Subject: UV disinfection robot for hospital rooms

Hello,

We supply cleaning equipment to hospitals and look after it on site. Our customers want a mobile robot that drives itself from room to room on its battery and disinfects air and surfaces with 254 nm UV-C lamps while nobody is there. We expect to take 200 a year.

It should work on everything within 4 m, all round, with at least 350 W of lamp rating, for two hours on a charge. If anyone comes within 4 m, the lamps must go out; ISO 15858 limits exposure. It also needs an emergency stop and a key.

The buildings have 750 mm door openings, 8 degree ramps, 10 mm thresholds and open stairs. It should do 0.4 m/s, turn round in a doorway, and stay under 1,550 mm high and 70 kg. It must not roll off on a ramp when the power fails, yet a nurse must be able to push it aside with a flat battery. Floors are dry, and the outside is wiped with disinfectant.

It has to charge at our existing wall dock in under four hours. The dock gives 29.4 V at up to 11 A through three spring pins, one above another, 115, 139 and 163 mm above the floor: minus, pilot, plus. The robot may be driven against them with 200 N.

People are rough with such things. Allow for a 100 N knock at the top or halfway up, and for a 250 N slap beside the stop. Our technicians should be able to change a wheel, or the whole lamp section, on site with hand tools.

We can pay 7,500 euros each, with any tooling inside that price from the first year. I understand that you have the workshop and suppliers of any service robot builder: moulding, casting, machining, sheet metal, printing, extrusion, finishing and electronics. How you use them is up to you.

Kind regards

# The design

**What the rooms and the dock ask**

1. **Energy.** The dock's 29.4 V is seven lithium cells at 4.2 V, so the pack is 25.2 V. Two hours at an assumed mean of 478 W take 956 Wh, or 38 Ah. A pack of just that size would have no reserve, and it ages; for an assumed fade to 80 % it holds 38 / 0.8 = 48 Ah. These are seventy 21700 cells of 4.8 Ah, ten abreast and seven in series. Lying in two rows end to end they take 7 × 22 = 154 by 2 × 71 = 142 by 5 × 22 = 110 mm, inside a case of 178 × 166 × 130 mm.

2. **Thrust.** At 55.9 kg, an 8 degree ramp asks 55.9 × 9.81 × sin 8° = 76 N, and rolling about 11 N more. On two 165 mm wheels that is 87 / 2 × 0.0825 = 3.6 N m each.

**A shape that turns in a doorway**

3. **Round body, two driven wheels on its centre line.** A square body of the same 530 mm sweeps 530 × √2 = 750 mm as it turns, which is the whole opening. The round one measures 546 mm over its contact strip and leaves 102 mm a side.

4. **Four storeys.** Battery and drive lie at the bottom. Above them come an open slot for the lidar, a drum with the lamp ballasts, and the lamp tower with its cap. A lidar on the cap would scan at 1.4 m and miss beds and chairs; in the 48 mm slot it looks out about 260 mm above the floor.

**Light on all sides**

5. **Ten 41 W tubes on a 170 mm circle, 410 W.** Twin ballasts want an even number, and eight tubes give only 328 W. The tubes are 843 mm long; tubes 300 mm longer would bring the robot to 1,714 mm, over the limit. The 100 mm column inside them is polished as a reflector.

6. **Five 10 mm stainless rods guard the tubes.** With 100 N at mid-length and no help from its end joints, a rod bends 13 mm; the nearest tube is 55 mm away. Its stress is then 100 × 832 / 4 / 98 = 212 MPa, about the yield of 304. Stiff end joints would halve that, but one M5 screw at the top doesn't ensure them, so the rods must be 12 mm thick: 100 × 832 / 4 / 170 = 122 MPa.

7. **Aluminium for deck, flange, column and cap.** In steel, the 5 mm deck alone would weigh 5.5 kg instead of 1.9 kg, and this mass sits high.

8. **Lamps off by two routes.** Four 110 degree person sensors with 5 m range, each with passive infrared and radar in one housing, look out of the cap. They drop a relay in the drum and a contactor in the base, which lie in series, so either one puts the lamps out.

**Grip on ramps and thresholds**

9. **Hub motors with spring-applied brakes.** A worm gear would hold on a ramp, but nobody could push the robot. Direct hub motors roll freely and give 5 N m rated, 10 peak. The 8 N m brakes hold the ramp's 3.1 N m. The key's push position lifts them; with a flat battery, a hand lever at each wheel does.

10. **Three unsprung swivel castors carry the chassis; each drive wheel is sprung on its own.** On a rigid frame, the drive wheels would hang in the air at the foot of a ramp. The front castor touches 179 mm ahead of the axle and the rear pair 185 mm behind, so the floor there lies 179 × tan 8° × 185 / 364 = 13 mm low. Travel is 15 mm each way.

11. **Tyre load.** Two springs of 2.2 N/mm, pressed in by 24 mm, give 106 N; with the drive unit's own 39 N each tyre bears 145 N. At the ramp's foot 145 − 13 × 4.4 = 88 N remain, and at a friction of 0.7 the two tyres grip with 123 N against the 87 N needed.

12. **Carriers on ground posts.** Each carrier slides on two 12 mm posts in long ball bushes. The motor sits on a block in the carrier's downward fork. Two screws and a plug free the wheel, which drops out through the floor plate.

**A skin without moulds**

13. **Rolled 1.2 mm steel.** A shell mould at an assumed 40,000 euros would add 200 euros to each of the first year's robots. So skirt, shells, hatch and drum wall are plain cylinders, laser cut and rolled, and powder coated to bear wiping.

14. **Charging panel.** Three nickel-plated copper strips, 20 mm tall, sit at the dock's three heights. The 4 mm steel bracket behind them sees 200 N × 94 mm over a 120 mm wide bend: 59 MPa.

**Lamp section off in one piece**

15. **Four bolts hold drum and tower to the base.** They pass through the slot posts into pillars below. The deck is a ring with a 314 mm bore, so it lifts off over the 308 mm cap after four screws and three plugs, and uncovers the bolts and both trunk plugs.

16. **Cables.** Both trunks cross the slot in one duct. Each motor cable has a slack loop, so the wheel comes down before its plug is pulled.

**Making**

- Laser cut, and folded or rolled where the shape asks it: floor and upper plates, deck, tower flange, brackets, shelf, tray, skirts, shells, hatch, drum, cap.
- Turned: guide posts, hexagon pillars, collar, camera housings, sensor cups, spring guides.
- Milled: wheel carriers and motor blocks.
- Sawn from extruded section: column.
- Printed in ASA: charging block and cable duct.
- Welded, then coated: drum floor with wall; cap wall with lid, lugs and cups.
- Own circuit boards: main, lamp and head.
- Bought: hub motors, castors, ball bushes, battery, driver, computer, lidar, cameras, cliff sensors, contactors, breakers, ballasts, tubes and holders, fan, switches, person sensors.

**Assembly**

1. Fit cliff sensors, skirts, light ring, contact strips, castors and posts to the floor plate.
2. Slide on the carriers; add springs, ties and post nuts.
3. Fit contactors and tray, set in the battery, then the loaded shelf, pillars and uprights.
4. Lower the upper plate with lidar, cameras and charging panel; close the shells and hatch; put the wheels up from below.
5. Build the lamp section on the bench, set it on the slot posts, plug it in and bolt it down.
6. Lower the deck over the cap and screw it down.

**Check against the brief**

- Door 750 mm: met, 546 mm. Height: met, 1,414 of 1,550 mm, over the stop button on the cap. Mass: met at 55.9 kg; a tally of the pieces comes nearer 60 kg, still under 70.
- Lamp rating: met, 410 W against 350. Dose at 4 m, in air and on surfaces: to be tested.
- Two hours: to be tested, since the mean draw is assumed. Lamps lit throughout would take 18 A × 2 h = 36 Ah, and computer, lidar, cameras and light ring 31 W × 2 h / 25.2 V = 2.5 Ah more, so either the lamps' pauses must make up for it or the 38 Ah limit must rise, and the pack with it. Faded to 80 %, the pack still gives 48 × 0.8 = 38 Ah. The controller ends each run at 38 Ah used, so that the charging time below holds.
- Charge: 38 Ah / 11 A = 3.5 h; the taper at the end is to be tested. Computer and light ring should be off meanwhile: left on, they take 1 A of the 11, which makes it 38 / 10 = 3.8 h before the taper.
- Dock heights: met, with strips centred at 115, 139 and 163 mm. The contact strip stands 8 mm further out, so the buyer must tell us how far the pins reach. 200 N at the dock: 59 MPa in the bracket; the upper plate that it hangs from is to be tested.
- Speed: met, 0.45 m/s against 0.4.
- Ramp: met for torque and grip, even at 60 kg: 94 N, or 3.9 of 5 N m a wheel, against 123 N of grip. At the crest, the battery tray clears the floor by only 3 mm, and by less than 2 mm if the front castor points forwards while the rear pair trails. Sag or an uneven floor can use that up, so the tray must lie higher.
- Threshold: a driven wheel asks at most 189 N × 39 mm = 7.4 N m of its 10 peak, before rolling drag; to be tested.
- Stairs: six cliff sensors look down, the first 51 mm ahead of the trailing front castor's contact, but only 9 mm just after backing. A stop at 3 m/s² takes 34 mm; to be tested. After backing, or after a turn on the spot, which leaves 30 mm, the robot creeps at 0.1 m/s, which stops in 0.1² / 6 = 0.002 m, until that castor trails again.
- Holding without power: met, 8 N m against 3.1 at each wheel, and 123 N of grip at the ramp's foot against 76. Pushing with a flat battery: possible with both levers thrown; effort to be tested.
- Lamps out within 4 m, and ISO 15858: to be tested. Passive infrared alone would miss someone lying still, so each person sensor has a radar too. It finds breathing only from a standstill, so the controller lights the lamps only while the robot stands.
- Knocks: missed, since well under 100 N at the cap can turn the robot over. The column sees only 5 MPa, but its flange, the drum floor and the 12 mm rods are to be tested, as are the slaps on deck and cap.
- Service on site: wheel and lamp section come off with hand tools; to be tried. The battery is a workshop job, because lamp section, upper plate and shelf come off first.
- Emergency stop and key: met, both on the deck, with a second stop on the cap. Wiping with disinfectant: to be tested.
- Price: not costed; before release, a costing must show that it keeps within 7,500 euros, with the column's extrusion die in the first year's share. Rolled skins, printed small parts and bought drive units serve it.

Weak spots: a steady push at the cap lifts the front castor at about 34 N, or from the side a rear one at about 10 N, and well under 100 N can turn the robot over, all estimates to be tested. Even at 70 kg, every tipping edge must lie 100 × 1,414 / 687 = 206 mm from the centre of gravity. Three castors would need a circle of 4 × 206 = 824 mm for that, wider than the door, so six must stand 70 mm further out, at 270 mm, with more weight low down: less their 21 mm trail, the edges then lie at 270 × cos 30° − 21 = 213 mm, and the robot, 546 + 2 × 70 = 686 mm wide, still passes the door; to be tested. At a ramp's foot the floor then lies 270 / 2 × tan 8° = 19 mm low, so the drive wheels need more travel and spring load, the tray must lie higher, and the cliff sensors must move out with the castors. The contact strip is 8 mm deep, so at full speed a low object that lidar and cameras miss is struck by the skirt, which is a miss too. Range sensors at the strip's height must slow the robot to 0.1 m/s before it touches such an object; their reach, their number and their windows in the skirt are to be worked out. Behind, a second strip closes the ring. The robot backs only along its own track and at 0.1 m/s, and stops from that within 2 of the strip's 8 mm. The deck's stop button stands 480 mm above the floor, where an adult must stoop, so a second one stands on the cap. A slap of 250 N would put about 3 × 250 / (2π × 3²) × 4.1 = 54 MPa on a whole 3 mm lid under it, and the button's hole at most doubles that to 108 MPa, under the alloy's yield of about 160; a 2 mm lid would see up to 2 × 122 = 244 MPa and sag by 5 mm.

The model that follows has neither the six castors, with all that they ask for, nor the range sensors, nor the 12 mm rods. All three hold up its release.

design.py (build123d, millimetres) builds the pieces and their assembly, and ends with product, the parts list, where each made piece names the folder of its shop programs. Its other words: bodies: what moves as one, the first standing still; joins: how the copies of a body hold; joints: a tree, each at 0 in the pose drawn; stops: copies that meet at the end of a range; rolls: how it runs on the floor; springs: their two ends; cables: drawn only; order: each copy with the way it comes from, and how far; show: about six seconds of the product at work; along: threaded on before the wire is fixed; yearly: how many are made in a year; spec: the ratings, loads, sizes and flows of such a product; drives: what moves each axis. Part 1 of 4:

FILE: design.py
"""UV-C disinfection robot: a differential-drive base, a ballast drum, a tower of ten tubes and a sensor cap.

The front is -y. Bearings are degrees from the front, toward +x.
"""
from math import acos, asin, cos, degrees, dist, radians, sin, sqrt, tan

from build123d import *


# ---------------------------------------------------------------- outside
BODY_R = 265
HEIGHT = 1375
SKIN = 1.2  # rolled steel of skirt, shells, hatch and drum
SKIN_R = BODY_R - SKIN
SKIRT_Z, RING_Z, SHELL_Z, BASE_TOP = 33, 81, 91, 238
DRUM_Z, DECK_TOP, DECK_T = 286, 441, 5
SHELL_ARC = 179.8
SHELL_SCREW_BEARING, SHELL_SCREW_Z = 57, (122, 210)
UPRIGHT_BEARINGS = (SHELL_SCREW_BEARING, 180 - SHELL_SCREW_BEARING, 180 + SHELL_SCREW_BEARING, -SHELL_SCREW_BEARING)
FRONT_SKIRT_BEARINGS, REAR_SKIRT_BEARINGS = (-76, -40, -16, 16, 40, 76), (104, 164, 196, 256)  # skirt screws
SKIRT_BEARINGS = FRONT_SKIRT_BEARINGS + REAR_SKIRT_BEARINGS
SKIRT_SCREW_Z = 59
HATCH_ARC, HATCH_Z, HATCH_H, HATCH_CORNER = 55, 100, 100, 10  # service hatch
HATCH_OPENING_ARC, HATCH_LAP, HATCH_SCREW_BEARING = 45, 10, 25
RING_ARC, RING_BACK, RING_LIP = 358, 4, 4
BUMPER_H, BUMPER_PROUD = 10, 8  # a contact strip; its depth takes up a stop from 0.19 m/s, to which the robot slows near obstacles
BUMPER_LEAD_X, BUMPER_LEAD_Z, BUMPER_SLEEVE_D, BUMPER_SLEEVE_L, BUMPER_HOLE = 100, 40, 4.5, 5, 6  # its lead leaves in a moulded sleeve
REAR_LEAD_X = 29  # the rear strip's lead rises between the two breakers
BUMPER_LEAD_Y, REAR_LEAD_Y = -sqrt(BODY_R**2 - BUMPER_LEAD_X**2), -sqrt(BODY_R**2 - REAR_LEAD_X**2)

# ---------------------------------------------------------------- threads and sheet
PITCH = {3: 0.5, 4: 0.7, 5: 0.8, 6: 1, 8: 1.25, 10: 1.5}
CLEAR = {3: 3.4, 4: 4.5, 5: 5.5, 6: 6.6, 8: 9, 10: 11}
DRILL_POINT = 118
STANDOFF_D = {3: 4.2, 4: 7.1}  # self-clinching standoffs and their holes
CLINCH = {4: (5.4, 7.9, 2)}  # self-clinching nuts: hole, body, height
INSERT_D, INSERT_L = 6, 8  # M5 heat-set insert
THIN, PLATE, THICK = 2, 3, 4  # sheet gauges; each is folded to an inner radius of its thickness
PLATE_EDGE, SKIN_EDGE = 0.5, 0.3  # the cut edges that a hand meets are broken so far: on plates, and on rolled bands and folded tabs
TAPPING_PILOT, TAPPING_CLEAR = {2.9: 2.3, 3.5: 2.8}, {2.9: 3.2, 3.5: 3.9}
CLIP_W, CLIP_T, CLIP_HOLE, CLIP_REACH, CLIP_END, CLIP_STUD = 10, 1.2, 4.4, 8, 5, 12  # nylon P-clips; CLIP_REACH: from the cable's side to the hole

# ---------------------------------------------------------------- base frame
FLOOR_Z, FLOOR_R = 34, 255
FLOOR_TOP = FLOOR_Z + THICK
TAB_W, TAB_TOP = 16, 68
TAB_R = sqrt(SKIN_R**2 - (TAB_W / 2 - SKIN_EDGE) ** 2) - 0.02  # the tabs' corners meet the skirt
UPPER_Z, UPPER_R = BASE_TOP - PLATE, SKIN_R - 0.6
FRAME_H = UPPER_Z - FLOOR_TOP
UPRIGHT_W, UPRIGHT_FOOT_R, UPRIGHT_SCREW_R, UPRIGHT_SCREW_PITCH = 36, 232, 241, 20
SHELL_STANDOFF = 10
UPRIGHT_R = sqrt(SKIN_R**2 - (STANDOFF_D[4] / 2) ** 2) - SHELL_STANDOFF + THICK
BASE_PILLAR_FLATS, BASE_PILLAR_THREAD = 19, 17

# Six cliff sensors look down through the floor plate, flush with its underside: 51 ahead of the front castor, outside the wheels' tracks, and behind
CLIFF_PAIRS = ((76, -230), (220, -100), (76, 230))
CLIFF_D, CLIFF_PITCH, CLIFF_L, CLIFF_LENS, CLIFF_NUT, CLIFF_LEAD_D = 12, 1, 50, (9, 1), (17, 4), 3  # M12 x 1

# ---------------------------------------------------------------- drive and suspension
# The three castors carry the chassis; each drive wheel is sprung on its own, and follows the floor under it.
WHEEL_D, TYRE_W, TRACK = 165, 44, 390
AXLE_Z = WHEEL_D / 2
HUB_D, HUB_W, HUB_MID = 124, 48, 35  # HUB_MID: from the motor's flange to the middle of the tyre
MOTOR_X = TRACK / 2 - HUB_MID
MOTOR_FLANGE_D, MOTOR_FLANGE_T, MOTOR_PCD, MOTOR_SPIGOT_D, MOTOR_SPIGOT_L = 50, 10, 36, 20, 5
MOTOR_SEAT_DEEP = MOTOR_SPIGOT_L + 1
MOTOR_SLOTS, MOTOR_POLES, STATOR_D, STATOR_W, MAGNET_T = 27, 30, 104, 26, 3
MOTOR_SLOT_W, MOTOR_GAP, BACK_IRON_T = 4, 0.6, 3.5
BACK_IRON_R = STATOR_D / 2 + MOTOR_GAP + MAGNET_T  # its bore, which carries the magnets
BEARING_BORE, BEARING_D, BEARING_W = 15, 35, 11  # 6202
BEARING_Z = (HUB_MID - HUB_W / 2 + 1, HUB_MID + HUB_W / 2 - 3 - BEARING_W)
BRAKE_D, BRAKE_L, BRAKE_DISC_T, BRAKE_GAP = 90, 16.5, 2, 0.3
BRAKE_Z = HUB_MID + HUB_W / 2 + BRAKE_DISC_T + BRAKE_GAP
RELEASE_L, RELEASE_W, RELEASE_T, RELEASE_HUB_D, RELEASE_PLAY, RELEASE_SWING = 64, 14, 3, 40, 0.1, 50  # each brake's hand lever ends just under the skirt
RELEASE_Z = BRAKE_Z + BRAKE_L + RELEASE_PLAY
# Wells for tyre, brake, motor block and the cable that leaves the block's back: two screws from below, and all four drop through
WELLS = ((198, (68, 170)), (223, (40, 94)), (157, (60, 69)), (129, (30, 30)))  # x and size
BUMP, DROOP = 15, 15  # at the crest and the foot of an 8 degree ramp the floor lies 13 above and below the castors' plane
CARRIER_T, CARRIER_L, CARRIER_H, CARRIER_CORNER, CARRIER_RISE = 30, 144, 61, 3, 4  # CARRIER_RISE: its middle above the axle
FORK_W, FORK_TOP, FORK_CORNER, FORK_PLAY, FORK_SCREW_PITCH = 62, 22, 5.5, 0.1, 43  # the carrier is a fork, open downward; FORK_TOP: above the axle
MOTOR_BLOCK_H, MOTOR_BLOCK_CORNER = CARRIER_H / 2 - CARRIER_RISE + FORK_TOP, 6
MOTOR_WAY_D, MOTOR_BORE_D, MOTOR_BORE_DEEP, LEAD_IN = 16, 11, 9, 0.5  # the motor's plug passes the cable's way
CARRIER_X, CARRIER_TOP, CARRIER_POST_HOLE = MOTOR_X - CARRIER_T, AXLE_Z + CARRIER_RISE + CARRIER_H / 2, 13
BALL_BUSH_D, BALL_BUSH_L, BALL_BUSH_GROOVES = 21, 57, (46, 1.3, 0.5)  # LM12L; its ring grooves: span, width, depth
POST_D, POST_Y, POST_STUD, POST_THREAD = 12, 46, 15, 19
POST_STUD_LEAD, POST_RELIEF, POST_STUD_HOLE = 1, (2.5, 0.9), 8.5
POST_SEAT_D, POST_SPIGOT_PLAY, POST_SPIGOT_L, POST_EDGE = 9, 0.03, 3.5, 0.3  # reamed seats set the posts' pitch
POST_FLATS, POST_FLATS_L, POST_FLATS_DOWN = 10, 10, 15  # for a spanner, above the ball bush's travel
POST_X = MOTOR_X - CARRIER_T / 2
STOP_D, STOP_BORE, STOP_T = 19, 12.5, CARRIER_TOP - CARRIER_H - DROOP - FLOOR_TOP
SPRING_WIRE, SPRING_D, SPRING_COILS, SPRING_FITTED, SPRING_FREE = 2.2, 26, 8, 56, 80  # 2.2 N/mm; each tyre bears 145 N
GUIDE_D, GUIDE_BORE, GUIDE_FLANGE_D, GUIDE_FLANGE_T = 19, 12.3, 28, 4
GUIDE_L = (SPRING_FITTED - STOP_T - BUMP) / 2  # a spring's two guides meet on a stop washer
SPRING_Z = CARRIER_TOP + GUIDE_FLANGE_T
GUIDE_Z = SPRING_Z + SPRING_FITTED
TIE_Z, TIE_W = GUIDE_Z + GUIDE_FLANGE_T, 28
POST_L = TIE_Z - FLOOR_TOP
POST_NUT_FLATS, POST_NUT_L, POST_NUT_THREAD = 17, UPPER_Z - TIE_Z - PLATE, 14  # a long nut stays each post to the upper plate

# ---------------------------------------------------------------- castors
CASTORS = ((0, -200), (115, 164), (-115, 164))
CASTOR_D, CASTOR_W, CASTOR_WHEEL_W, CASTOR_H, CASTOR_TRAIL = 65, 54, 18, 76, 21
CASTOR_SEAT, CASTOR_STEM_L, CASTOR_PIN, CASTOR_HOOD_IN, CASTOR_HOOD_CLEAR = 3, 15, 10, 3, 18  # the wheels meet a step first
CASTOR_WELL_D, CASTOR_MOUTH = 122, 84  # each well opens to the rim
CASTOR_BRACKET_L, CASTOR_BRACKET_W, CASTOR_CROWN_D, CASTOR_SCREWS = 180, 44, 76, (162, 26)
CASTOR_STRAP_IN = 10  # the bracket's strap lies inboard of the stem, clear of the uprights
CASTOR_NUT = (15, 10, 21.8, 1.5)  # DIN 6923 M10: across flats, height, flange, its edge

# ---------------------------------------------------------------- battery and base electrics
BATTERY, BATTERY_Y = (178, 166, 130), -16
BATTERY_TERMINALS_X, BATTERY_TERMINAL_Z, BATTERY_SOCKET = (-32, -21), 130, (21, 10, 8)  # XT90
PAD, PAD_CORNER, PAD_T, PAD_SQUEEZED, PAD_PITCH, END_PAD_Z, SIDE_PAD_Z = (30, 150), 3, 6, 4, 96, 40, 85
TRAY_W, TRAY_L = BATTERY[0] + 2 * PAD_SQUEEZED, BATTERY[1] + 2 * PAD_SQUEEZED  # the pack lies in foam on all six sides
TRAY_Z, TRAY_LIP, TRAY_FLANGE_W = 16, 40, 226
TRAY_SIDE_L, TRAY_END_W, TRAY_SCREWS, SHELF_SCREWS = TRAY_L - 4 * THIN, TRAY_W - 4 * THIN, (212, 100), (212, 136)
BATTERY_Z = TRAY_Z + THIN + PAD_SQUEEZED
SHELF_Z = BATTERY_Z + BATTERY[2] + PAD_SQUEEZED
SHELF_END_Y, SHELF_APRON_Z = 232, 112
CASE_STANDOFF = 5  # flush underneath, so that no screw points at the pack
CASE_Z = SHELF_Z + CASE_STANDOFF
GROMMET_Y, GROMMET = 128, (40, 32, 48, 2.2)  # hole, bore, flange, lip
COMPUTER, COMPUTER_Y, COMPUTER_SCREWS = (128, 90, 40), -50, (140, 58)
DRIVER, DRIVER_Y, DRIVER_SCREWS = (130, 97, 31), 52, (140, 66)
EAR_T = 2
BREAKER, BREAKER_NECK_D, BREAKER_SCREW_PITCH, BREAKERS_X = (54, 20, 40), 12, 40, (0, -58)  # main, control
BREAKER_TERMINAL_PITCH = 32
SERVICE_X, SERVICE_D, SERVICE_BORE, SERVICE_FRONT, SERVICE_BACK, SERVICE_FLANGE, SERVICE_NUT = 58, 16, 13.2, 11.5, 7.5, (19, 2.5), (18, 2)  # GX16
SERVICE_PIN_D, SERVICE_PIN_PITCH, SERVICE_CUP = 2, 7.6, 4.5
CONTACTOR, CONTACTOR_SCREW_PITCH, CONTACTOR_STUD_PITCH, CONTACTOR_STUD_H = (36, 36, 42), 48, 18, 8
CONTACTORS_X, CONTACTOR_Y = (-40, 40, 0), 108  # drive, charge, lamps
MOTOR_CABLE_D, MOTOR_CLIP_X, MOTOR_CLIP_Y = 7, 107, -118
MOTOR_LOOP_X, MOTOR_LOOP_Y, MOTOR_LOOP_Z = 117, MOTOR_CLIP_Y + 30, 150  # the slack loop arches between shelf and springs, from the axle to the clip
BLOCK, BLOCK_Y, BLOCK_SCREW_PITCH, BLOCK_PORTS = (78, 28, 28), 154, 90, (16, 14)

# ---------------------------------------------------------------- the maker's boards
BOARD_T, BOARD_HOLE, BOARD_CORNER, BOARD_STANDOFF = 1.6, 3.2, 3, 12
MAIN_BOARD, MAIN_BOARD_Y = (200, 84), 190
MAIN_BOARD_SCREWS = tuple((x, y) for x in (-82, 36, 82) for y in (-30, 30))
MAIN_SOCKETS = {"drive coil": (-94, -37), "lamp coil": (-71, -37), "right brake": (-61, -37), "left brake": (-51, -37), "supply": (-38, -36),
                "driver": (-23, -37), "trunk": (0, -29), "service": (23, -37), "computer": (52, -37), "sense": (94, -18), "charge coil": (94, 2),
                "ring": (52, 37), "bumper": (68, 37), "rear bumper": (-16, 37), "right cliff": (-94, 23), "left cliff": (94, 23)}
LAMP_BOARD, LAMP_BOARD_Y = (170, 70), 203
LAMP_BOARD_SCREWS = tuple((x, y) for x in (-80, 5, 80) for y in (-30, 30))
LAMP_SOCKETS = {"power": (-66, -16), "trunk": (20, 14), "fan": (-68, 28), "gauge": (-52, 28), "stop": (-16, 28),
                "key": (22, 28), "head": (42, 28), "speaker": (62, 28)}
BALLAST_SOCKETS = tuple((-22 + 18 * k, -28) for k in range(5))
HEAD_BOARD = (76, 76)
HEAD_BOARD_SCREWS = tuple((x, y) for x in (-33, 33) for y in (-33, 33))
HEAD_SOCKET_R, HEAD_TRUNK_SOCKET, HEAD_STOP_SOCKET = 31, (19, 20), (-19, -20)

# ---------------------------------------------------------------- cameras, charging strips, lidar, slot
CAMERA_BEARINGS, CAMERA_Z, PORT_D = (0, 90, -90), 205, 53
MOUNT_R, MOUNT_FLANGE_R, MOUNT_SCREW_R, MOUNT_SCREW_PITCH = 236, 200, 218, 36  # hanging brackets
FRONT_MOUNT_W, FRONT_MOUNT_Z, SIDE_MOUNT_W, SIDE_MOUNT_Z = 120, 110, 54, 182
FRONT_MOUNT_SCREW_PITCH = 96  # a second pair, against the dock's push
HOUSING_D, HOUSING_L, HOUSING_EDGE, HOUSING_FUNNEL_D, HOUSING_BORE, HOUSING_PILOT = PORT_D - 2, 30, 1, 19, 14.5, 13
CAMERA, LENS_D, LENS_L, CAMERA_SCREW_PITCH = (38, 38, 8), 14, 30, 30
PANEL_Z, PANEL_H, PANEL_W, PANEL_WINDOW_ARC = 104, 70, 126, 29
STRIP_T, STRIP_H, STRIP_PITCH, STRIP_ARC, STRIP_SCREW_Y, STRIP_END_Y = 1.5, 20, 24, 24, -245, -238
STRIP_Z = tuple(PANEL_Z + PANEL_H / 2 + k * STRIP_PITCH for k in (-1, 0, 1))  # minus, sense, plus
PANEL_SCREW_PITCH, PILOT_DEEP = 64, 13
POWER_LUG, SENSE_LUG = (8.5, 1.7, 20, 4.8), (8, 0.8, 20, 3.4)  # M5 ring terminals: width, palm, length, barrel
LIDAR_Y, LIDAR_Z, LIDAR_TOP, LIDAR_BODY, LIDAR_SCREW_PITCH = -158, 196, 281, (60, 60, 37), 40
LIDAR_FOOT_D, LIDAR_HEAD_D = 64, (55, 49)
LIDAR_MOUNT_W, LIDAR_MOUNT_L, LIDAR_MOUNT_SPAN, LIDAR_MOUNT_SCREWS = 50, 122, 70, (106, 32)
# The base pillars stand under the slot posts; however a hexagon is turned, its corners clear the wheel carrier.
SLOT_POSTS = ((142, -95), (-142, -95), (150, 85), (-150, 85))  # with the deck off, all four bolts are free, and the lamp module lifts off whole
SLOT_H = DRUM_Z - BASE_TOP
SLOT_POST_D, SPIGOT_D, SPIGOT_L, SPIGOT_HOLE = 22, 11, 2.5, 11.6
WASHER_D, WASHER_T = 17, 3  # under the module bolts and the post screws
DUCT, DUCT_Y, DUCT_WAY, DUCT_FOOT, DUCT_FOOT_T, DUCT_SCREW_PITCH, DUCT_PLAY = (21, 49), 138, (16, 44), (27, 69), 8, 59, 1.2
ANTENNA = (1, 26, 40)

# ---------------------------------------------------------------- drum
DRUM_FLOOR_TOP, DECK_Z = DRUM_Z + PLATE, DECK_TOP - DECK_T
DECK_SCREW_R, DECK_SCREW_BEARINGS, DECK_SINK_D = 234, (54, 126, 234, 306), 13.5
DECK_PLAY = 2  # the deck is a ring round the tower's flange: four screws free it, and it lifts off over the cap with 3 to spare all round
DRUM_PILLAR_FLATS, DRUM_PILLAR_L, DRUM_PILLAR_THREAD = 17, DECK_Z - DRUM_FLOOR_TOP, 15
SEAM_RING_R, SEAM_HOLE_PLAY, GASKET_W, GASKET_T, GASKET_SQUEEZED = (132, 162), 0.6, 12, 3, 2  # they seal the slot round the flange
DRUM_SPIGOT_D, DRUM_SPIGOT_L = 12, PLATE + GASKET_SQUEEZED  # the seam ring lies on the pillars' shoulders
BALLAST, BALLAST_Y, BALLAST_PITCH, BALLAST_SCREW_PITCH = (44, 150, 36), -20, 48, 164
BALLAST_X = tuple(BALLAST_PITCH * k for k in range(-2, 3))
FAN_AT, FAN_S, FAN_T, FAN_PITCH, FAN_BORE, FAN_HUB, FAN_BLADES, FAN_STRUT = (-194, 20), 80, 25, 71.5, 76.4, 35, 7, 3
SCREEN_T = 1.5
SPEAKER_AT, SPEAKER_W, SPEAKER_PITCH, SPEAKER_HOLE, SPEAKER_CONE_R, SPEAKER_SHEET = (194, 20), 66, 53, 3.6, 29, 0.8
SPEAKER_BASKET, SPEAKER_MAGNET_D, SPEAKER_MAGNET_BORE, SPEAKER_MAGNET_T, SPEAKER_PLATE = 19, 45, 22, 8, 3
VENT_W, VENT_PITCH, OUTLET_Y, OUTLET_L, OUTLET_SLOTS = 4.5, 8, -205, 50, 15
STOP_AT, KEY_AT, SWITCH_HOLE = (-55, 188), (55, 188), 22.3  # behind the tower
SWITCH_THREAD, STOP_COLLAR, STOP_HEAD, STOP_RISE, STOP_TRAVEL, STOP_BARREL, STOP_DEPTH = 22, (29.5, 11), (40, 19), 39, 5, 13, 47
KEY_BEZEL, KEY_LOCK_D, KEY_RISE, KEY_BARREL, KEY_DEPTH, KEY_ON = (30, 9), 19, 42, 16, 45, 45
NUT_SEAT = 2  # the nuts of switches and socket are drawn for this panel
GAUGE_AT, GAUGE_D, GAUGE_BEZEL_D, GAUGE_PROUD, GAUGE_DEPTH = (-133, 146), 52, 56, 2, 30

# ---------------------------------------------------------------- tower and cap
FLANGE_D, FLANGE_TOP = 312, DECK_TOP
ROD_D, ROD_R, RODS, ROD_STUD, ROD_THREAD, ROD_EDGE = 10, 143, 5, 18, 11, 0.3
ROD_TOMMY_D, ROD_TOMMY_DOWN = 3, 22  # a cross hole to tighten the rod by
ROD_BEARINGS = tuple(360 / RODS * k for k in range(RODS))
LAMPS, LAMP_R = 10, 85
LAMP_BEARINGS = tuple(360 / LAMPS * (k + 0.5) for k in range(LAMPS))
LAMP_D, LAMP_L, LAMP_CAP_D, LAMP_CAP_L = 15, 843, 18, 43  # T5 germicidal tube
LAMP_PIN_D, LAMP_PIN_L, LAMP_PINS = 2.3, 7, (6.35, 7.9)  # G10q base
HOLDER_D, HOLDER_H, HOLDER_FLOOR, HOLDER_SCREW_PITCH, HOLDER_CLAMP_Z, HOLDER_LEAD_D = 24, 49, 13, 34, 41, 12
CLAMP_L, CLAMP_HEAD = 4, (8, 3)  # M3 thumb screw
COLLAR_D, COLLAR_H, COLLAR_WALL, COLLAR_LID, COLLAR_EDGE, COLLAR_SEAT_D, COLLAR_THREAD = 212, 30, 8, 6, 0.5, 25, 9
COLLAR_SCREW_R = (COLLAR_D - COLLAR_WALL) / 2
COLUMN_D, COLUMN_WALL, COLUMN_PLAY = 100, 2.5, 0.6
COLUMN_PORT_R, COLUMN_BOSS_D, COLUMN_PORTS, COLUMN_THREAD, COLUMN_WAY_D = 44.5, 11, 4, 16, 50
CAP_R, CAP_H, CAP_T, CAP_PLAY = 154, 102, 2, 0.7
CAP_LID_T = 3  # it bears a slap on the second stop button
CAP_Z, TOP_PLATE_R = HEIGHT - CAP_H, CAP_R - CAP_T - CAP_PLAY
TOWER_H = CAP_Z - FLANGE_TOP
CAP_LUG_W, CAP_LUG_T, CAP_LUG_R, CAP_SCREW_R = 26, 6, 130, 140
CAP_LUG_BEARINGS = tuple(a + 180 / RODS for a in ROD_BEARINGS)
HEAD_CABLE_D, HEAD_CLIP_BEARING, HEAD_CLIP_R = 4, 144, 57
CUSHION_D, CUSHION_FLANGE, CUSHION_BEAD = 25, (31, 2), (26.5, 2.5)
SENSOR_BEARINGS, SENSOR_Z = (0, 90, 180, 270), 1326
SENSOR_BEZEL_D, SENSOR_D, SENSOR_DEPTH, SENSOR_LENS_D, SENSOR_NUT_D = 35, 30, 24, 20, 38
CUP_D, CUP_MOUTH_D, CUP_SEAT_D, CUP_DEEP = 52, 50, 36, 3  # each sensor lies in a dished cup, so that nothing stands out of the cap
CUP_RIM_D, CUP_STEP, CUP_L, CUP_PLAY, SENSOR_PLAY = 56, 2.4, 6, 0.8, 0.6
CUP_R = sqrt((CAP_R - CAP_T) ** 2 - (CUP_RIM_D / 2) ** 2) + CUP_STEP  # its rim stops on the inside of the wall

UP = (Align.CENTER, Align.CENTER, Align.MIN)
DOWN = (Align.CENTER, Align.CENTER, Align.MAX)
FLIP = Rot(180, 0, 0)


# ================================================================ places and common features
def polar(r, bearing):
    return (r * sin(radians(bearing)), -r * cos(radians(bearing)))


def grid(pitches, centre=(0, 0)):
    """The corners of a rectangle of holes; a pitch of 0 gives a pair."""
    xs, ys = (sorted({-p / 2, p / 2}) for p in pitches)
    return [(centre[0] + x, centre[1] + y) for x in xs for y in ys]


def turned_by(bearing, points):
    c, s = cos(radians(bearing)), sin(radians(bearing))
    return [(x * c - y * s, x * s + y * c) for x, y in points]


def on_wall(bearing, r, z):
    """A place on an upright cylinder, its z pointing outward and its y up."""
    return Rot(0, 0, bearing) * Pos(0, -r, z) * Rot(90, 0, 0)


def from_above(points, z):
    return [Pos(x, y, z) for x, y in points]


def from_below(points, z):
    return [Pos(x, y, z) * FLIP for x, y in points]


def holes(points, d):
    """Round holes in the sketch that is being drawn."""
    with Locations(*points):
        Circle(d / 2, mode=Mode.SUBTRACT)


def drilled(places, d, depth):
    """Holes that reach depth to both sides of each place."""
    with Locations(*places):
        Cylinder(d / 2, 2 * depth, mode=Mode.SUBTRACT)


def blind(places, d, depth):
    """Blind holes that end in the drill's point."""
    with Locations(*places):
        Cylinder(d / 2, depth, align=DOWN, mode=Mode.SUBTRACT)
        with Locations((0, 0, -depth)):
            Cone(0, d / 2, d / 2 / tan(radians(DRILL_POINT / 2)), align=DOWN, mode=Mode.SUBTRACT)


def tapped(places, m, depth):
    """Blind threads with a lead-in, drilled three pitches deeper."""
    blind(places, m - PITCH[m], depth + 3 * PITCH[m])
    with Locations(*places):
        Cylinder(m / 2, depth, align=DOWN, mode=Mode.SUBTRACT)
        Cone(m / 2, m / 2 + 0.3, 0.3, align=DOWN, mode=Mode.SUBTRACT)


def folded(plane, middle, t):
    """Section of a sheet that is folded at right angles along its middle line."""
    points = [Vector(p) for p in middle]
    normals = [Vector(a.Y - b.Y, b.X - a.X).normalized() * (t / 2) for a, b in zip(points, points[1:])]
    shifts = [normals[0], *(a + b for a, b in zip(normals, normals[1:])), normals[-1]]
    with BuildSketch(plane) as section:
        with BuildLine():
            Polyline(*(p + s for p, s in zip(points, shifts)), *(p - s for p, s in zip(points[::-1], shifts[::-1])), close=True)
        make_face()
        for before, corner, after in zip(points, points[1:], points[2:]):
            inward = ((before - corner).normalized() + (after - corner).normalized()) * (t / 2)
            fillet(section.vertices().sort_by_distance(corner + inward)[0], t)
            fillet(section.vertices().sort_by_distance(corner - inward)[0], 2 * t)
    return section.sketch


def top_hat(plane, length, span, foot_z, crown_z, t):
    """Section of a top hat, span wide inside; foot_z and crown_z are the undersides."""
    x, foot, crown = (span + t) / 2, foot_z + t / 2, crown_z + t / 2
    return folded(plane, [(-length / 2, foot), (-x, foot), (-x, crown), (x, crown), (x, foot), (length / 2, foot)], t)


def meridian(bearing):
    """The upright half plane at a bearing: x is the radius and y the height."""
    x, y = polar(1, bearing)
    return Plane((0, 0, 0), (x, y, 0), (y, -x, 0))


def band(r, t, z, height, arc=360, bearing=0, mode=Mode.ADD):
    """A rolled band of outer radius r, or a window in one, centred on a bearing."""
    with BuildSketch(meridian(bearing - arc / 2)) as section:
        with Locations((r - t / 2, z + height / 2)):
            Rectangle(t, height)
    revolve(section.sketch, Axis.Z, arc, mode=mode)


def revolved(*profile, mode=Mode.ADD):
    """A body of revolution about z from (radius, height) points."""
    with BuildSketch(Plane.XZ) as section:
        with BuildLine():
            Polyline(*profile, close=True)
        make_face()
    revolve(section.sketch, Axis.Z, mode=mode)


def rims(builder, d):
    return builder.edges().filter_by(GeomType.CIRCLE).filter_by(lambda e: abs(2 * e.radius - d) < 1e-3).sort_by(Axis.Z)


def break_edges(edges, size):
    """A size of 0 leaves the piece as the laser cuts it."""
    if size:
        chamfer(edges, size)


def skin_edges(builder):
    """The cut edges of a rolled band, outside and inside."""
    return builder.faces().sort_by(SortBy.AREA)[-2:].edges()


def grille(centre, d):
    """Slots that fill a circle, in the sketch that is being drawn."""
    count = int((d / 2 - VENT_W) / VENT_PITCH)
    for k in range(-count, count + 1):
        with Locations((centre[0] + k * VENT_PITCH, centre[1])):
            SlotOverall(round(2 * sqrt((d / 2) ** 2 - (k * VENT_PITCH) ** 2)), VENT_W, rotation=90, mode=Mode.SUBTRACT)


# Hole patterns, in plan
CASTOR_PLACES = [Location(Plane((x, y, 0), (-y, x, 0), (0, 0, 1))) for x, y in CASTORS]
CASTOR_HOLES = [tuple((place * Pos(*p)).position)[:2] for place in CASTOR_PLACES for p in grid(CASTOR_SCREWS, (0, CASTOR_STRAP_IN))]
POSTS = grid((2 * POST_X, 2 * POST_Y))
UPRIGHT_FOOT_HOLES = grid((UPRIGHT_SCREW_PITCH, 0), (0, -UPRIGHT_SCREW_R))
UPRIGHT_HOLES = [p for a in UPRIGHT_BEARINGS for p in turned_by(a, UPRIGHT_FOOT_HOLES)]
TRAY_HOLES, SHELF_FOOT_HOLES = grid(TRAY_SCREWS, (0, BATTERY_Y)), grid(SHELF_SCREWS, (0, BATTERY_Y))
CONTACTORS = [(x, CONTACTOR_Y) for x in CONTACTORS_X]
SWITCHGEAR_HOLES = [p for at in CONTACTORS for p in grid((0, CONTACTOR_SCREW_PITCH), at)] + grid((BLOCK_SCREW_PITCH, 0), (0, BLOCK_Y))
SHELF_HOLES = grid(COMPUTER_SCREWS, (0, COMPUTER_Y)) + grid(DRIVER_SCREWS, (0, DRIVER_Y))
MAIN_BOARD_HOLES = [(x, MAIN_BOARD_Y + y) for x, y in MAIN_BOARD_SCREWS]
LAMP_BOARD_HOLES = [(x, LAMP_BOARD_Y + y) for x, y in LAMP_BOARD_SCREWS]
MOUNT_FLANGE_HOLES = grid((MOUNT_SCREW_PITCH, 0), (0, -MOUNT_SCREW_R))
FRONT_FLANGE_HOLES = grid((FRONT_MOUNT_SCREW_PITCH, 0), (0, -MOUNT_SCREW_R))
HANGER_HOLES = [p for a in CAMERA_BEARINGS for p in turned_by(a, MOUNT_FLANGE_HOLES)] + FRONT_FLANGE_HOLES + grid(LIDAR_MOUNT_SCREWS, (0, LIDAR_Y))
DUCT_HOLES = grid((0, DUCT_SCREW_PITCH), (0, DUCT_Y))
ROD_HOLES = [polar(ROD_R, a) for a in ROD_BEARINGS]
DECK_HOLES = [polar(DECK_SCREW_R, a) for a in DECK_SCREW_BEARINGS]
BALLAST_HOLES = [p for x in BALLAST_X for p in grid((0, BALLAST_SCREW_PITCH), (x, BALLAST_Y))]
FAN_HOLES = grid((FAN_PITCH, FAN_PITCH), FAN_AT)
SPEAKER_HOLES = grid((SPEAKER_PITCH, SPEAKER_PITCH), SPEAKER_AT)
LAMP_HOLES = [polar(LAMP_R, a) for a in LAMP_BEARINGS]
HOLDER_HOLES = [p for a in LAMP_BEARINGS for p in turned_by(a, grid((HOLDER_SCREW_PITCH, 0), (0, -LAMP_R)))]
COLLAR_HOLES = [polar(COLLAR_SCREW_R, a) for a in ROD_BEARINGS]
COLUMN_HOLES = [polar(COLUMN_PORT_R, 360 / COLUMN_PORTS * k) for k in range(COLUMN_PORTS)]
CAP_HOLES = [polar(CAP_SCREW_R, a) for a in CAP_LUG_BEARINGS]
MOTOR_HOLES = [polar(MOTOR_PCD / 2, a) for a in (45, 135, 225, 315)]
MOTOR_CLIP_HOLES = grid((2 * (MOTOR_CLIP_X + MOTOR_CABLE_D / 2 + CLIP_REACH), 0), (0, MOTOR_CLIP_Y))
CLIFF_HOLES = [p for x, y in CLIFF_PAIRS for p in grid((2 * x, 0), (0, y))]
HEAD_CLIP = Rot(0, 0, HEAD_CLIP_BEARING) * Pos(0, -HEAD_CLIP_R, CAP_Z + PLATE)
HEAD_CLIP_STUD = HEAD_CLIP * Pos(HEAD_CABLE_D / 2 + CLIP_REACH, 0)
HATCH_HOLES = [(180 + a, z) for a in (-HATCH_SCREW_BEARING, HATCH_SCREW_BEARING) for z in (HATCH_Z + HATCH_LAP, HATCH_Z + HATCH_H - HATCH_LAP)]


# ================================================================ base frame
def make_floor_plate(edge=PLATE_EDGE):
    web = TAB_R - THICK / 2
    with BuildPart() as tab:
        extrude(folded(meridian(0), [(FLOOR_R - 2, THICK / 2), (web, THICK / 2), (web, TAB_TOP - FLOOR_Z)], THICK), TAB_W / 2, both=True)
        break_edges(tab.faces().filter_by(Axis.X).edges(), min(edge, SKIN_EDGE))
    with BuildPart() as plate:
        with BuildSketch():
            Circle(FLOOR_R)
            holes(CASTORS, CASTOR_WELL_D)
            with Locations(*CASTOR_PLACES):
                Rectangle(CASTOR_MOUTH, CASTOR_WELL_D, align=(Align.CENTER, Align.MAX), mode=Mode.SUBTRACT)
            for x, size in WELLS:
                with GridLocations(2 * x, 0, 2, 1):
                    RectangleRounded(*size, 5, mode=Mode.SUBTRACT)
            with Locations((0, BATTERY_Y)):
                RectangleRounded(TRAY_W + 4 * THIN, TRAY_L + 3 * THIN, 2, mode=Mode.SUBTRACT)
            holes(POSTS, POST_SEAT_D)  # 9 H7
            holes(SLOT_POSTS, CLEAR[6])
            holes(UPRIGHT_HOLES, CLEAR[4])
            holes(CLIFF_HOLES, CLIFF_D)
            holes(CASTOR_HOLES + TRAY_HOLES + SHELF_FOOT_HOLES + SWITCHGEAR_HOLES + MOTOR_CLIP_HOLES, 4)
        extrude(amount=THICK)
        break_edges(plate.edges().group_by(Axis.Z)[0].filter_by(lambda e: not e.is_closed), edge)  # rim and wells, underneath
        with Locations(*(Rot(0, 0, a) for a in SKIRT_BEARINGS)):  # tabs that carry the skirt
            add(tab.part)
        drilled([on_wall(a, TAB_R, SKIRT_SCREW_Z - FLOOR_Z) for a in SKIRT_BEARINGS], 4, THICK)
    return plate.part


def make_cliff_sensor():
    """It looks down from z = 0; its lead leaves at the top."""
    with BuildPart() as sensor:
        Cylinder(CLIFF_D / 2, CLIFF_L, align=UP)
        chamfer(sensor.edges().filter_by(GeomType.CIRCLE), LEAD_IN)
        drilled([(0, 0)], *CLIFF_LENS)  # the lens lies in from the barrel's end
    return sensor.part


def make_cliff_nut():
    with BuildPart() as nut:
        with BuildSketch():
            RegularPolygon(CLIFF_NUT[0] / 2, 6, major_radius=False)
            holes([(0, 0)], CLIFF_D)
        extrude(amount=CLIFF_NUT[1])
    return nut.part


def make_castor_bracket():
    with BuildPart() as bracket:
        extrude(top_hat(Plane.XZ.offset(-CASTOR_STRAP_IN), CASTOR_BRACKET_L, CASTOR_WELL_D, 0, CASTOR_H - FLOOR_TOP, THICK), CASTOR_BRACKET_W / 2, both=True)
        fillet(bracket.edges().filter_by(Axis.Z).filter_by(lambda e: abs(e.center().X) > CASTOR_BRACKET_L / 2 - 1), 5)
        with BuildSketch(Plane.XY.offset(CASTOR_H - FLOOR_TOP)):  # the crown is widest where the stem bends it
            Circle(CASTOR_CROWN_D / 2)
        extrude(amount=THICK)
        Hole(CLEAR[10] / 2)
        with Locations(*grid(CASTOR_SCREWS, (0, CASTOR_STRAP_IN))):
            Hole(CLEAR[4] / 2)
    return bracket.part


def hexagon_bar(flats, length):
    """Its corners are chamfered at both ends."""
    end = flats / 2 - LEAD_IN
    with BuildSketch() as section:
        RegularPolygon(flats / 2, 6, major_radius=False)
    extrude(section.sketch, length)
    revolved((0, 0), (end, 0), (end + 3, 3), (end + 3, length - 3), (end, length), (0, length), mode=Mode.INTERSECT)


def make_base_pillar():
    with BuildPart() as pillar:
        hexagon_bar(BASE_PILLAR_FLATS, FRAME_H)
        tapped([FLIP, Pos(0, 0, FRAME_H)], 6, BASE_PILLAR_THREAD)
    return pillar.part


def make_upright():
    foot, web = -UPRIGHT_FOOT_R, THICK / 2 - UPRIGHT_R
    with BuildPart() as upright:
        path = [(foot, THICK / 2), (web, THICK / 2), (web, FRAME_H - THICK / 2), (foot, FRAME_H - THICK / 2)]
        extrude(folded(Plane.YZ, path, THICK), UPRIGHT_W / 2, both=True)
        with Locations(*UPRIGHT_FOOT_HOLES):
            Hole(4 / 2)
        drilled([on_wall(0, UPRIGHT_R, z - FLOOR_TOP) for z in SHELL_SCREW_Z], STANDOFF_D[4], THICK)
    return upright.part


def make_upper_plate(edge=PLATE_EDGE):
    with BuildPart() as plate:
        with BuildSketch():
            Circle(UPPER_R)
            holes([(0, LIDAR_Y)], LIDAR_FOOT_D + 2)
            with Locations((0, DUCT_Y)):
                RectangleRounded(DUCT[0] + DUCT_PLAY, DUCT[1] + DUCT_PLAY, 4, mode=Mode.SUBTRACT)
            holes(SLOT_POSTS, SPIGOT_HOLE)
            holes(POSTS, CLEAR[5])
            holes(UPRIGHT_HOLES, CLEAR[4])
            holes(HANGER_HOLES, CLEAR[3])
            holes(DUCT_HOLES, TAPPING_CLEAR[2.9])
        extrude(amount=PLATE)
        break_edges(rims(plate, 2 * UPPER_R)[-1], edge)
    return plate.part


def make_battery_tray():
    """Hangs under the floor plate; the battery is set in from above."""
    end = (TRAY_L + THIN) / 2
    with BuildPart() as tray:
        extrude(top_hat(Plane.XZ, TRAY_FLANGE_W, TRAY_W, FLOOR_Z - THIN - TRAY_Z, 0, THIN), TRAY_SIDE_L / 2, both=True)
        extrude(folded(Plane.YZ, [(-end, TRAY_LIP), (-end, THIN / 2), (end, THIN / 2), (end, TRAY_LIP)], THIN), TRAY_END_W / 2, both=True)
        with Locations(*grid(TRAY_SCREWS), *grid(SHELF_SCREWS)):  # its own screws, and room for the tips of the shelf's
            Hole(CLEAR[4] / 2)
    return tray.part


def make_battery_pad():
    with BuildPart() as pad:
        with BuildSketch():
            RectangleRounded(*PAD, PAD_CORNER)
        extrude(amount=PAD_T)
    return pad.part


BREAKERS = [Pos(x, 0) * on_wall(180, SHELF_END_Y - THIN, BATTERY_TERMINAL_Z) for x in BREAKERS_X]
BREAKER_HOLES = grid((BREAKER_SCREW_PITCH, 0))
SERVICE = Pos(SERVICE_X, 0) * on_wall(180, SHELF_END_Y - THIN, BATTERY_TERMINAL_Z)


def make_shelf():
    """Bridges the battery, carries the electronics, and holds the breakers and a hand charger's socket behind the hatch."""
    apron = SHELF_END_Y - THIN / 2
    down = Pos(0, 0, -SHELF_Z)
    with BuildPart() as shelf:
        extrude(top_hat(Plane.XZ.offset(-BATTERY_Y), TRAY_FLANGE_W, TRAY_W, FLOOR_TOP - SHELF_Z, 0, THIN), TRAY_SIDE_L / 2, both=True)
        extrude(folded(Plane.YZ, [(0, THIN / 2), (apron, THIN / 2), (apron, SHELF_APRON_Z - SHELF_Z)], THIN), TRAY_END_W / 2, both=True)
        with Locations(*SHELF_FOOT_HOLES, *TRAY_HOLES):
            Hole(CLEAR[4] / 2)
        drilled(SHELF_HOLES + MAIN_BOARD_HOLES, STANDOFF_D[3], THIN)
        drilled([(0, GROMMET_Y)], GROMMET[0], THIN)
        drilled([down * place for place in BREAKERS], BREAKER_NECK_D + 0.5, THIN)
        drilled([down * place * Pos(*p) for place in BREAKERS for p in BREAKER_HOLES], CLEAR[3], THIN)
        drilled([down * SERVICE], SERVICE_D + 0.3, THIN)
    return shelf.part


# ================================================================ drive units
def make_guide_post():
    """Its shoulder seats on z = 0."""
    with BuildPart() as post:
        Cylinder(POST_D / 2, POST_L, align=UP)  # 12 h6
        chamfer(rims(post, POST_D)[-1], LEAD_IN)
        Cylinder((POST_SEAT_D - POST_SPIGOT_PLAY) / 2, POST_SPIGOT_L, align=DOWN)
        chamfer([rims(post, POST_D)[0], rims(post, POST_SEAT_D - POST_SPIGOT_PLAY)[0]], POST_EDGE)
        Cylinder(8 / 2, POST_L + POST_STUD, align=UP)  # M8 stud
        chamfer(rims(post, 8)[-1], POST_STUD_LEAD)
        band(8 / 2, POST_RELIEF[1], POST_L, POST_RELIEF[0], mode=Mode.SUBTRACT)
        tapped(from_below([(0, 0)], -POST_SPIGOT_L), 6, POST_THREAD)
        with Locations(*from_above(grid((0, POST_FLATS + POST_D)), POST_L - POST_FLATS_DOWN)):
            Box(POST_D, POST_D, POST_FLATS_L, mode=Mode.SUBTRACT)
    return post.part


def make_post_nut():
    with BuildPart() as nut:
        hexagon_bar(POST_NUT_FLATS, POST_NUT_L)
        tapped([FLIP], 8, POST_NUT_THREAD)
        tapped([Pos(0, 0, POST_NUT_L)], 5, POST_NUT_THREAD)
    return nut.part


FORK_SCREWS = [Location((x, FORK_TOP - MOTOR_BLOCK_H, -CARRIER_T / 2), (90, 0, 0)) for x in (-FORK_SCREW_PITCH / 2, FORK_SCREW_PITCH / 2)]


def make_wheel_carrier():
    """A fork for the motor block; the rim of the motor's flange lies against z = 0, and the posts run along y."""
    seats = [Location((x, CARRIER_RISE + CARRIER_H / 2, -CARRIER_T / 2), (-90, 0, 0)) for x in (-POST_Y, POST_Y)]
    with BuildPart() as carrier:
        with BuildSketch() as outline:
            with Locations((0, CARRIER_RISE)):
                Rectangle(CARRIER_L, CARRIER_H)
            with Locations((0, FORK_TOP)):
                RectangleRounded(FORK_W, CARRIER_H, FORK_CORNER, align=(Align.CENTER, Align.MAX), mode=Mode.SUBTRACT)
            levels = outline.vertices().group_by(Axis.Y)
            fillet(levels[0] + levels[-1], CARRIER_CORNER)
        extrude(amount=-CARRIER_T)
        with Locations(*seats):
            CounterBoreHole(CARRIER_POST_HOLE / 2, BALL_BUSH_D / 2, BALL_BUSH_L)  # the ball bushes' seats, 21 H7
        chamfer(rims(carrier, BALL_BUSH_D).group_by(Axis.Y)[-1], LEAD_IN)
        with Locations(*FORK_SCREWS):
            Hole(6 / 2)
    return carrier.part


def make_motor_block():
    """The motor's flange seats on z = 0. The block is screwed to it on the bench, and goes up into the carrier's fork, whose flanks square the wheel."""
    with BuildPart() as block:
        with BuildSketch():
            with Locations((0, FORK_TOP)):
                RectangleRounded(FORK_W - FORK_PLAY, MOTOR_BLOCK_H, MOTOR_BLOCK_CORNER, align=(Align.CENTER, Align.MAX))
        extrude(amount=-CARRIER_T)
        Hole(MOTOR_WAY_D / 2)
        drilled([(0, 0)], MOTOR_SPIGOT_D, MOTOR_SEAT_DEEP)
        chamfer(rims(block, MOTOR_SPIGOT_D)[-1], LEAD_IN)
        with Locations(*from_below(MOTOR_HOLES, -CARRIER_T)):
            CounterBoreHole(CLEAR[6] / 2, MOTOR_BORE_D / 2, MOTOR_BORE_DEEP)
        with Locations(*FORK_SCREWS):
            Hole(CLEAR[6] / 2)
    return block.part

def make_ball_bush():
    span, width, depth = BALL_BUSH_GROOVES
    with BuildPart() as bush:
        Cylinder(BALL_BUSH_D / 2, BALL_BUSH_L, align=UP)
        chamfer(bush.edges().filter_by(GeomType.CIRCLE), 0.4)
        for z in (-span / 2, span / 2 - width):
            band(BALL_BUSH_D / 2, depth, BALL_BUSH_L / 2 + z, width, mode=Mode.SUBTRACT)
        drilled([(0, 0, 0), (0, 0, BALL_BUSH_L)], BALL_BUSH_D - 3.6, 0.6)  # the seals lie in from the sleeve's ends
        Hole(POST_D / 2 + 0.02)
    return bush.part


def make_spring():
    with BuildPart() as spring:
        band(SPRING_D / 2, SPRING_WIRE, 0, SPRING_FITTED)
    return spring.part


def make_spring_guide():
    with BuildPart() as guide:
        Cylinder(GUIDE_FLANGE_D / 2, GUIDE_FLANGE_T, align=UP)
        Cylinder(GUIDE_D / 2, GUIDE_L, align=DOWN)
        chamfer(rims(guide, GUIDE_D)[0], LEAD_IN)
        Hole(GUIDE_BORE / 2)
    return guide.part


def make_stop_washer():
    with BuildPart() as washer:
        with BuildSketch():
            Circle(STOP_D / 2)
            holes([(0, 0)], STOP_BORE)
        extrude(amount=STOP_T)
    return washer.part


def make_post_tie():
    with BuildPart() as tie:
        with BuildSketch():
            SlotCenterToCenter(2 * POST_Y, TIE_W, rotation=90)
            holes(grid((0, 2 * POST_Y)), POST_STUD_HOLE)
        extrude(amount=PLATE)
    return tie.part


def make_motor_stator():
    """Hollow axle with its flange on z = 0, and the laminated core."""
    with BuildPart() as stator:
        with BuildSketch(Plane.XY.offset(HUB_MID)):
            Circle(STATOR_D / 2)
            Circle(STATOR_D / 2 - 22, mode=Mode.SUBTRACT)
            with PolarLocations(STATOR_D / 2 - 8, MOTOR_SLOTS):
                Rectangle(17, MOTOR_SLOT_W, mode=Mode.SUBTRACT)
        extrude(amount=STATOR_W / 2, both=True)
        with Locations((0, 0, HUB_MID)):
            Cylinder(STATOR_D / 2 - 21, 4)
        Cylinder(BEARING_BORE / 2, RELEASE_Z + RELEASE_T, align=UP)
        Cylinder(MOTOR_FLANGE_D / 2, MOTOR_FLANGE_T, align=UP)
        Cylinder(MOTOR_SPIGOT_D / 2 - 0.02, MOTOR_SPIGOT_L, align=DOWN)
        chamfer(stator.edges().sort_by(Axis.Z)[0], LEAD_IN)
        drilled([(0, 0)], 8, HUB_MID - 4)  # the cable's way
        drilled(MOTOR_HOLES, 6, MOTOR_FLANGE_T)
    return stator.part


def make_motor_winding():
    with BuildPart() as winding:
        with BuildSketch(Plane.XY.offset(HUB_MID)):
            with PolarLocations(STATOR_D / 2 - 9, MOTOR_SLOTS):
                Rectangle(13, MOTOR_SLOT_W)
        extrude(amount=STATOR_W / 2, both=True)
        for z in (HUB_MID + STATOR_W / 2, HUB_MID - STATOR_W / 2 - 5):  # end turns
            band(STATOR_D / 2 - 2, 14, z, 5)
    return winding.part


def make_motor_encoder():
    with BuildPart() as encoder:
        band(STATOR_D / 2 - 24, 20, HUB_MID + 2, 3)
    return encoder.part


def make_motor_bearing():
    with BuildPart() as bearing:
        band(BEARING_D / 2, (BEARING_D - BEARING_BORE) / 2, 0, BEARING_W)
        for z in (0, BEARING_W - 0.5):  # the seals lie in from the rings
            band(BEARING_D / 2 - 3, 4, z, 0.5, mode=Mode.SUBTRACT)
    return bearing.part


def make_motor_magnets():
    r = STATOR_D / 2 + MOTOR_GAP
    with BuildPart() as magnets:
        band(r + MAGNET_T, MAGNET_T, HUB_MID - STATOR_W / 2, STATOR_W)
        with Locations((0, 0, HUB_MID)):
            with PolarLocations(r, MOTOR_POLES):
                Box(4, 1, STATOR_W, mode=Mode.SUBTRACT)
    return magnets.part


def make_motor_back_iron():
    """A steel ring, cast into the aluminium shell, closes the flux behind the magnets."""
    with BuildPart() as back_iron:
        band(BACK_IRON_R + BACK_IRON_T, BACK_IRON_T, HUB_MID - STATOR_W / 2, STATOR_W)
    return back_iron.part


def make_motor_rotor():
    near, far, rim, boss = HUB_MID - HUB_W / 2, HUB_MID + HUB_W / 2, HUB_D / 2, BEARING_D / 2 + 0.03
    with BuildPart() as rotor:
        revolved((boss, near), (rim - 2, near), (rim, near + 2), (rim, far - 2), (rim - 2, far), (boss - 2, far), (boss - 2, far - 2.9), (boss, far - 2.9),
                 (boss, BEARING_Z[1]), (boss + 4, BEARING_Z[1]), (boss + 4, far - 3), (BACK_IRON_R, far - 3), (BACK_IRON_R, near + 3), (boss + 4, near + 3),
                 (boss + 4, BEARING_Z[0] + BEARING_W), (boss, BEARING_Z[0] + BEARING_W))
        band(BACK_IRON_R + BACK_IRON_T, BACK_IRON_T, HUB_MID - STATOR_W / 2, STATOR_W, mode=Mode.SUBTRACT)
    return rotor.part


def make_motor_brake():
    """Coil, springs and armature, keyed to the axle; drawn lifted off the disc."""
    with BuildPart() as brake:
        band(BRAKE_D / 2, (BRAKE_D - BEARING_BORE) / 2, BRAKE_Z, BRAKE_L)
        band(BRAKE_D / 2, 1, BRAKE_Z + 3, 0.5, mode=Mode.SUBTRACT)  # the armature's air gap
    return brake.part


def make_motor_brake_lever():
    """It hangs toward -y. Swung to the front, it draws the armature off over ball ramps, and stays there in a detent; the ramps are left out."""
    with BuildPart() as lever:
        with BuildSketch(Plane.XY.offset(RELEASE_Z)):
            Circle(RELEASE_HUB_D / 2)
            with Locations((0, -RELEASE_L / 2)):
                SlotCenterToCenter(RELEASE_L, RELEASE_W, rotation=90)
            holes([(0, 0)], BEARING_BORE + RELEASE_PLAY)
        extrude(amount=RELEASE_T)
    return lever.part


def make_motor_brake_disc():
    with BuildPart() as disc:
        band(BRAKE_D / 2, 15, HUB_MID + HUB_W / 2, BRAKE_DISC_T)
    return disc.part


def make_motor_tyre():
    with BuildPart() as tyre:
        band(WHEEL_D / 2, (WHEEL_D - HUB_D) / 2, HUB_MID - TYRE_W / 2, TYRE_W)
        fillet(rims(tyre, WHEEL_D), 5)
        for z in (-8, 6):  # tread grooves
            band(WHEEL_D / 2, 2, HUB_MID + z, 2, mode=Mode.SUBTRACT)
    return tyre.part


CASTOR_AXLE = Location((CASTOR_TRAIL, 0, CASTOR_D / 2 - CASTOR_H), (90, 0, 0))


def make_castor_stem():
    with BuildPart() as stem:
        Cylinder(10 / 2, CASTOR_STEM_L, align=UP)
        chamfer(stem.edges().sort_by(Axis.Z)[-1], 1)
        with BuildSketch():
            RegularPolygon(8, 6, major_radius=False)
        extrude(amount=-CASTOR_SEAT)
        Cylinder(CASTOR_PIN / 2, CASTOR_SEAT + 0.45 * CASTOR_D, align=DOWN)
    return stem.part


def make_castor_hood():
    """A narrow body between the two open wheels."""
    gap = CASTOR_W - 2 * CASTOR_WHEEL_W
    with BuildPart() as hood:
        with BuildSketch(Plane.XZ):
            with Locations((CASTOR_TRAIL, CASTOR_D / 2 - CASTOR_H)):
                Circle(CASTOR_D / 2 - CASTOR_HOOD_IN)
            with Locations((0, CASTOR_HOOD_CLEAR - CASTOR_H)):
                Rectangle(3 * CASTOR_D, CASTOR_D, align=(Align.CENTER, Align.MAX), mode=Mode.SUBTRACT)
        extrude(amount=gap / 2, both=True)
        with Locations((0, 0, -CASTOR_SEAT - 0.2)):
            Cylinder(gap / 2 - 0.5, CASTOR_D / 2, align=DOWN)
        with Locations(CASTOR_AXLE):
            Cylinder(3, CASTOR_W - 8)
        drilled([(0, 0)], CASTOR_PIN + 0.2, CASTOR_SEAT + 0.45 * CASTOR_D + 0.2)
    return hood.part


def castor_wheel(side):
    with BuildPart() as wheel:
        with Locations(CASTOR_AXLE):
            with Locations((0, 0, -side * (CASTOR_W - CASTOR_WHEEL_W + 0.3) / 2)):
                Cylinder(CASTOR_D / 2, CASTOR_WHEEL_W - 0.3)
            fillet(wheel.edges().filter_by(GeomType.CIRCLE), 2.5)
            with Locations((0, 0, -side * CASTOR_W / 2)):
                Cylinder(0.36 * CASTOR_D, 3, mode=Mode.SUBTRACT)  # the disc lies in from the tread
            with Locations((0, 0, -side * (CASTOR_W / 2 - 1.5))):
                Cylinder(0.12 * CASTOR_D, 3)
            Cylinder(3.1, CASTOR_W - 7.8, mode=Mode.SUBTRACT)
    return wheel.part


def make_castor_left_wheel():
    return castor_wheel(1)


def make_castor_right_wheel():
    return castor_wheel(-1)


# ================================================================ base skin
def skirt_half(builder, bearing, screws, edge):
    """Half the skirt; it is laid against the floor plate's tabs."""
    band(BODY_R, SKIN, 0, RING_Z - SKIRT_Z, SHELL_ARC, bearing)
    break_edges(builder.edges().filter_by(GeomType.CIRCLE).group_by(Axis.Z)[0], edge)
    drilled([on_wall(a, BODY_R, SKIRT_SCREW_Z - SKIRT_Z) for a in screws], CLEAR[4], 2 * SKIN)


def make_skirt(edge=SKIN_EDGE):
    with BuildPart() as skirt:
        skirt_half(skirt, 0, FRONT_SKIRT_BEARINGS, edge)
        drilled([on_wall(degrees(asin(BUMPER_LEAD_X / (BODY_R - SKIN / 2))), BODY_R, BUMPER_LEAD_Z - SKIRT_Z)], BUMPER_HOLE, 2 * SKIN)
    return skirt.part


def make_rear_skirt(edge=SKIN_EDGE):
    with BuildPart() as skirt:
        skirt_half(skirt, 180, REAR_SKIRT_BEARINGS, edge)
        drilled([on_wall(180 + degrees(asin(REAR_LEAD_X / (BODY_R - SKIN / 2))), BODY_R, BUMPER_LEAD_Z - SKIRT_Z)], BUMPER_HOLE, 2 * SKIN)
    return skirt.part


def shell_half(builder, bearing, window, edge):
    """Half the shell with its window and screw holes, and half a camera port at each end. window: its sill, height and arc."""
    band(BODY_R, SKIN, 0, BASE_TOP - SHELL_Z, SHELL_ARC, bearing)
    band(BODY_R + 1, SKIN + 2, *window, bearing, Mode.SUBTRACT)
    drilled([on_wall(a, BODY_R, CAMERA_Z - SHELL_Z) for a in CAMERA_BEARINGS], PORT_D, 4 * SKIN)
    break_edges(skin_edges(builder).filter_by_position(Axis.Z, SKIN, BASE_TOP), edge)  # all but the lower rim, which stands on the light ring
    drilled([on_wall(bearing + s * SHELL_SCREW_BEARING, BODY_R, z - SHELL_Z) for s in (-1, 1) for z in SHELL_SCREW_Z], CLEAR[4], 2 * SKIN)


def make_front_shell(edge=SKIN_EDGE):
    with BuildPart() as shell:
        shell_half(shell, 0, (PANEL_Z - SHELL_Z - 1, PANEL_H + 2, PANEL_WINDOW_ARC), edge)
    return shell.part


def make_rear_shell(edge=SKIN_EDGE):
    with BuildPart() as shell:
        shell_half(shell, 180, (HATCH_Z + HATCH_LAP - SHELL_Z, HATCH_H - 2 * HATCH_LAP, HATCH_OPENING_ARC), edge)
        drilled([on_wall(a, BODY_R, z - SHELL_Z) for a, z in HATCH_HOLES], CLINCH[4][0], 2 * SKIN)
    return shell.part


def make_hatch(edge=SKIN_EDGE):
    with BuildPart() as hatch:
        band(BODY_R + SKIN, SKIN, 0, HATCH_H, HATCH_ARC, 180)
        fillet(hatch.edges().sort_by(SortBy.LENGTH)[:4], HATCH_CORNER)
        break_edges(skin_edges(hatch), edge)
        drilled([on_wall(a, BODY_R, z - HATCH_Z) for a, z in HATCH_HOLES], CLEAR[4], 2 * SKIN)
    return hatch.part


def make_light_ring():
    """A T section: its face fills the gap between skirt and shell, and its back lies behind both."""
    with BuildPart() as ring:
        band(BODY_R, SKIN, 0, SHELL_Z - RING_Z, RING_ARC)
        band(SKIN_R, RING_BACK, -RING_LIP, SHELL_Z - RING_Z + 2 * RING_LIP, RING_ARC)
    return ring.part
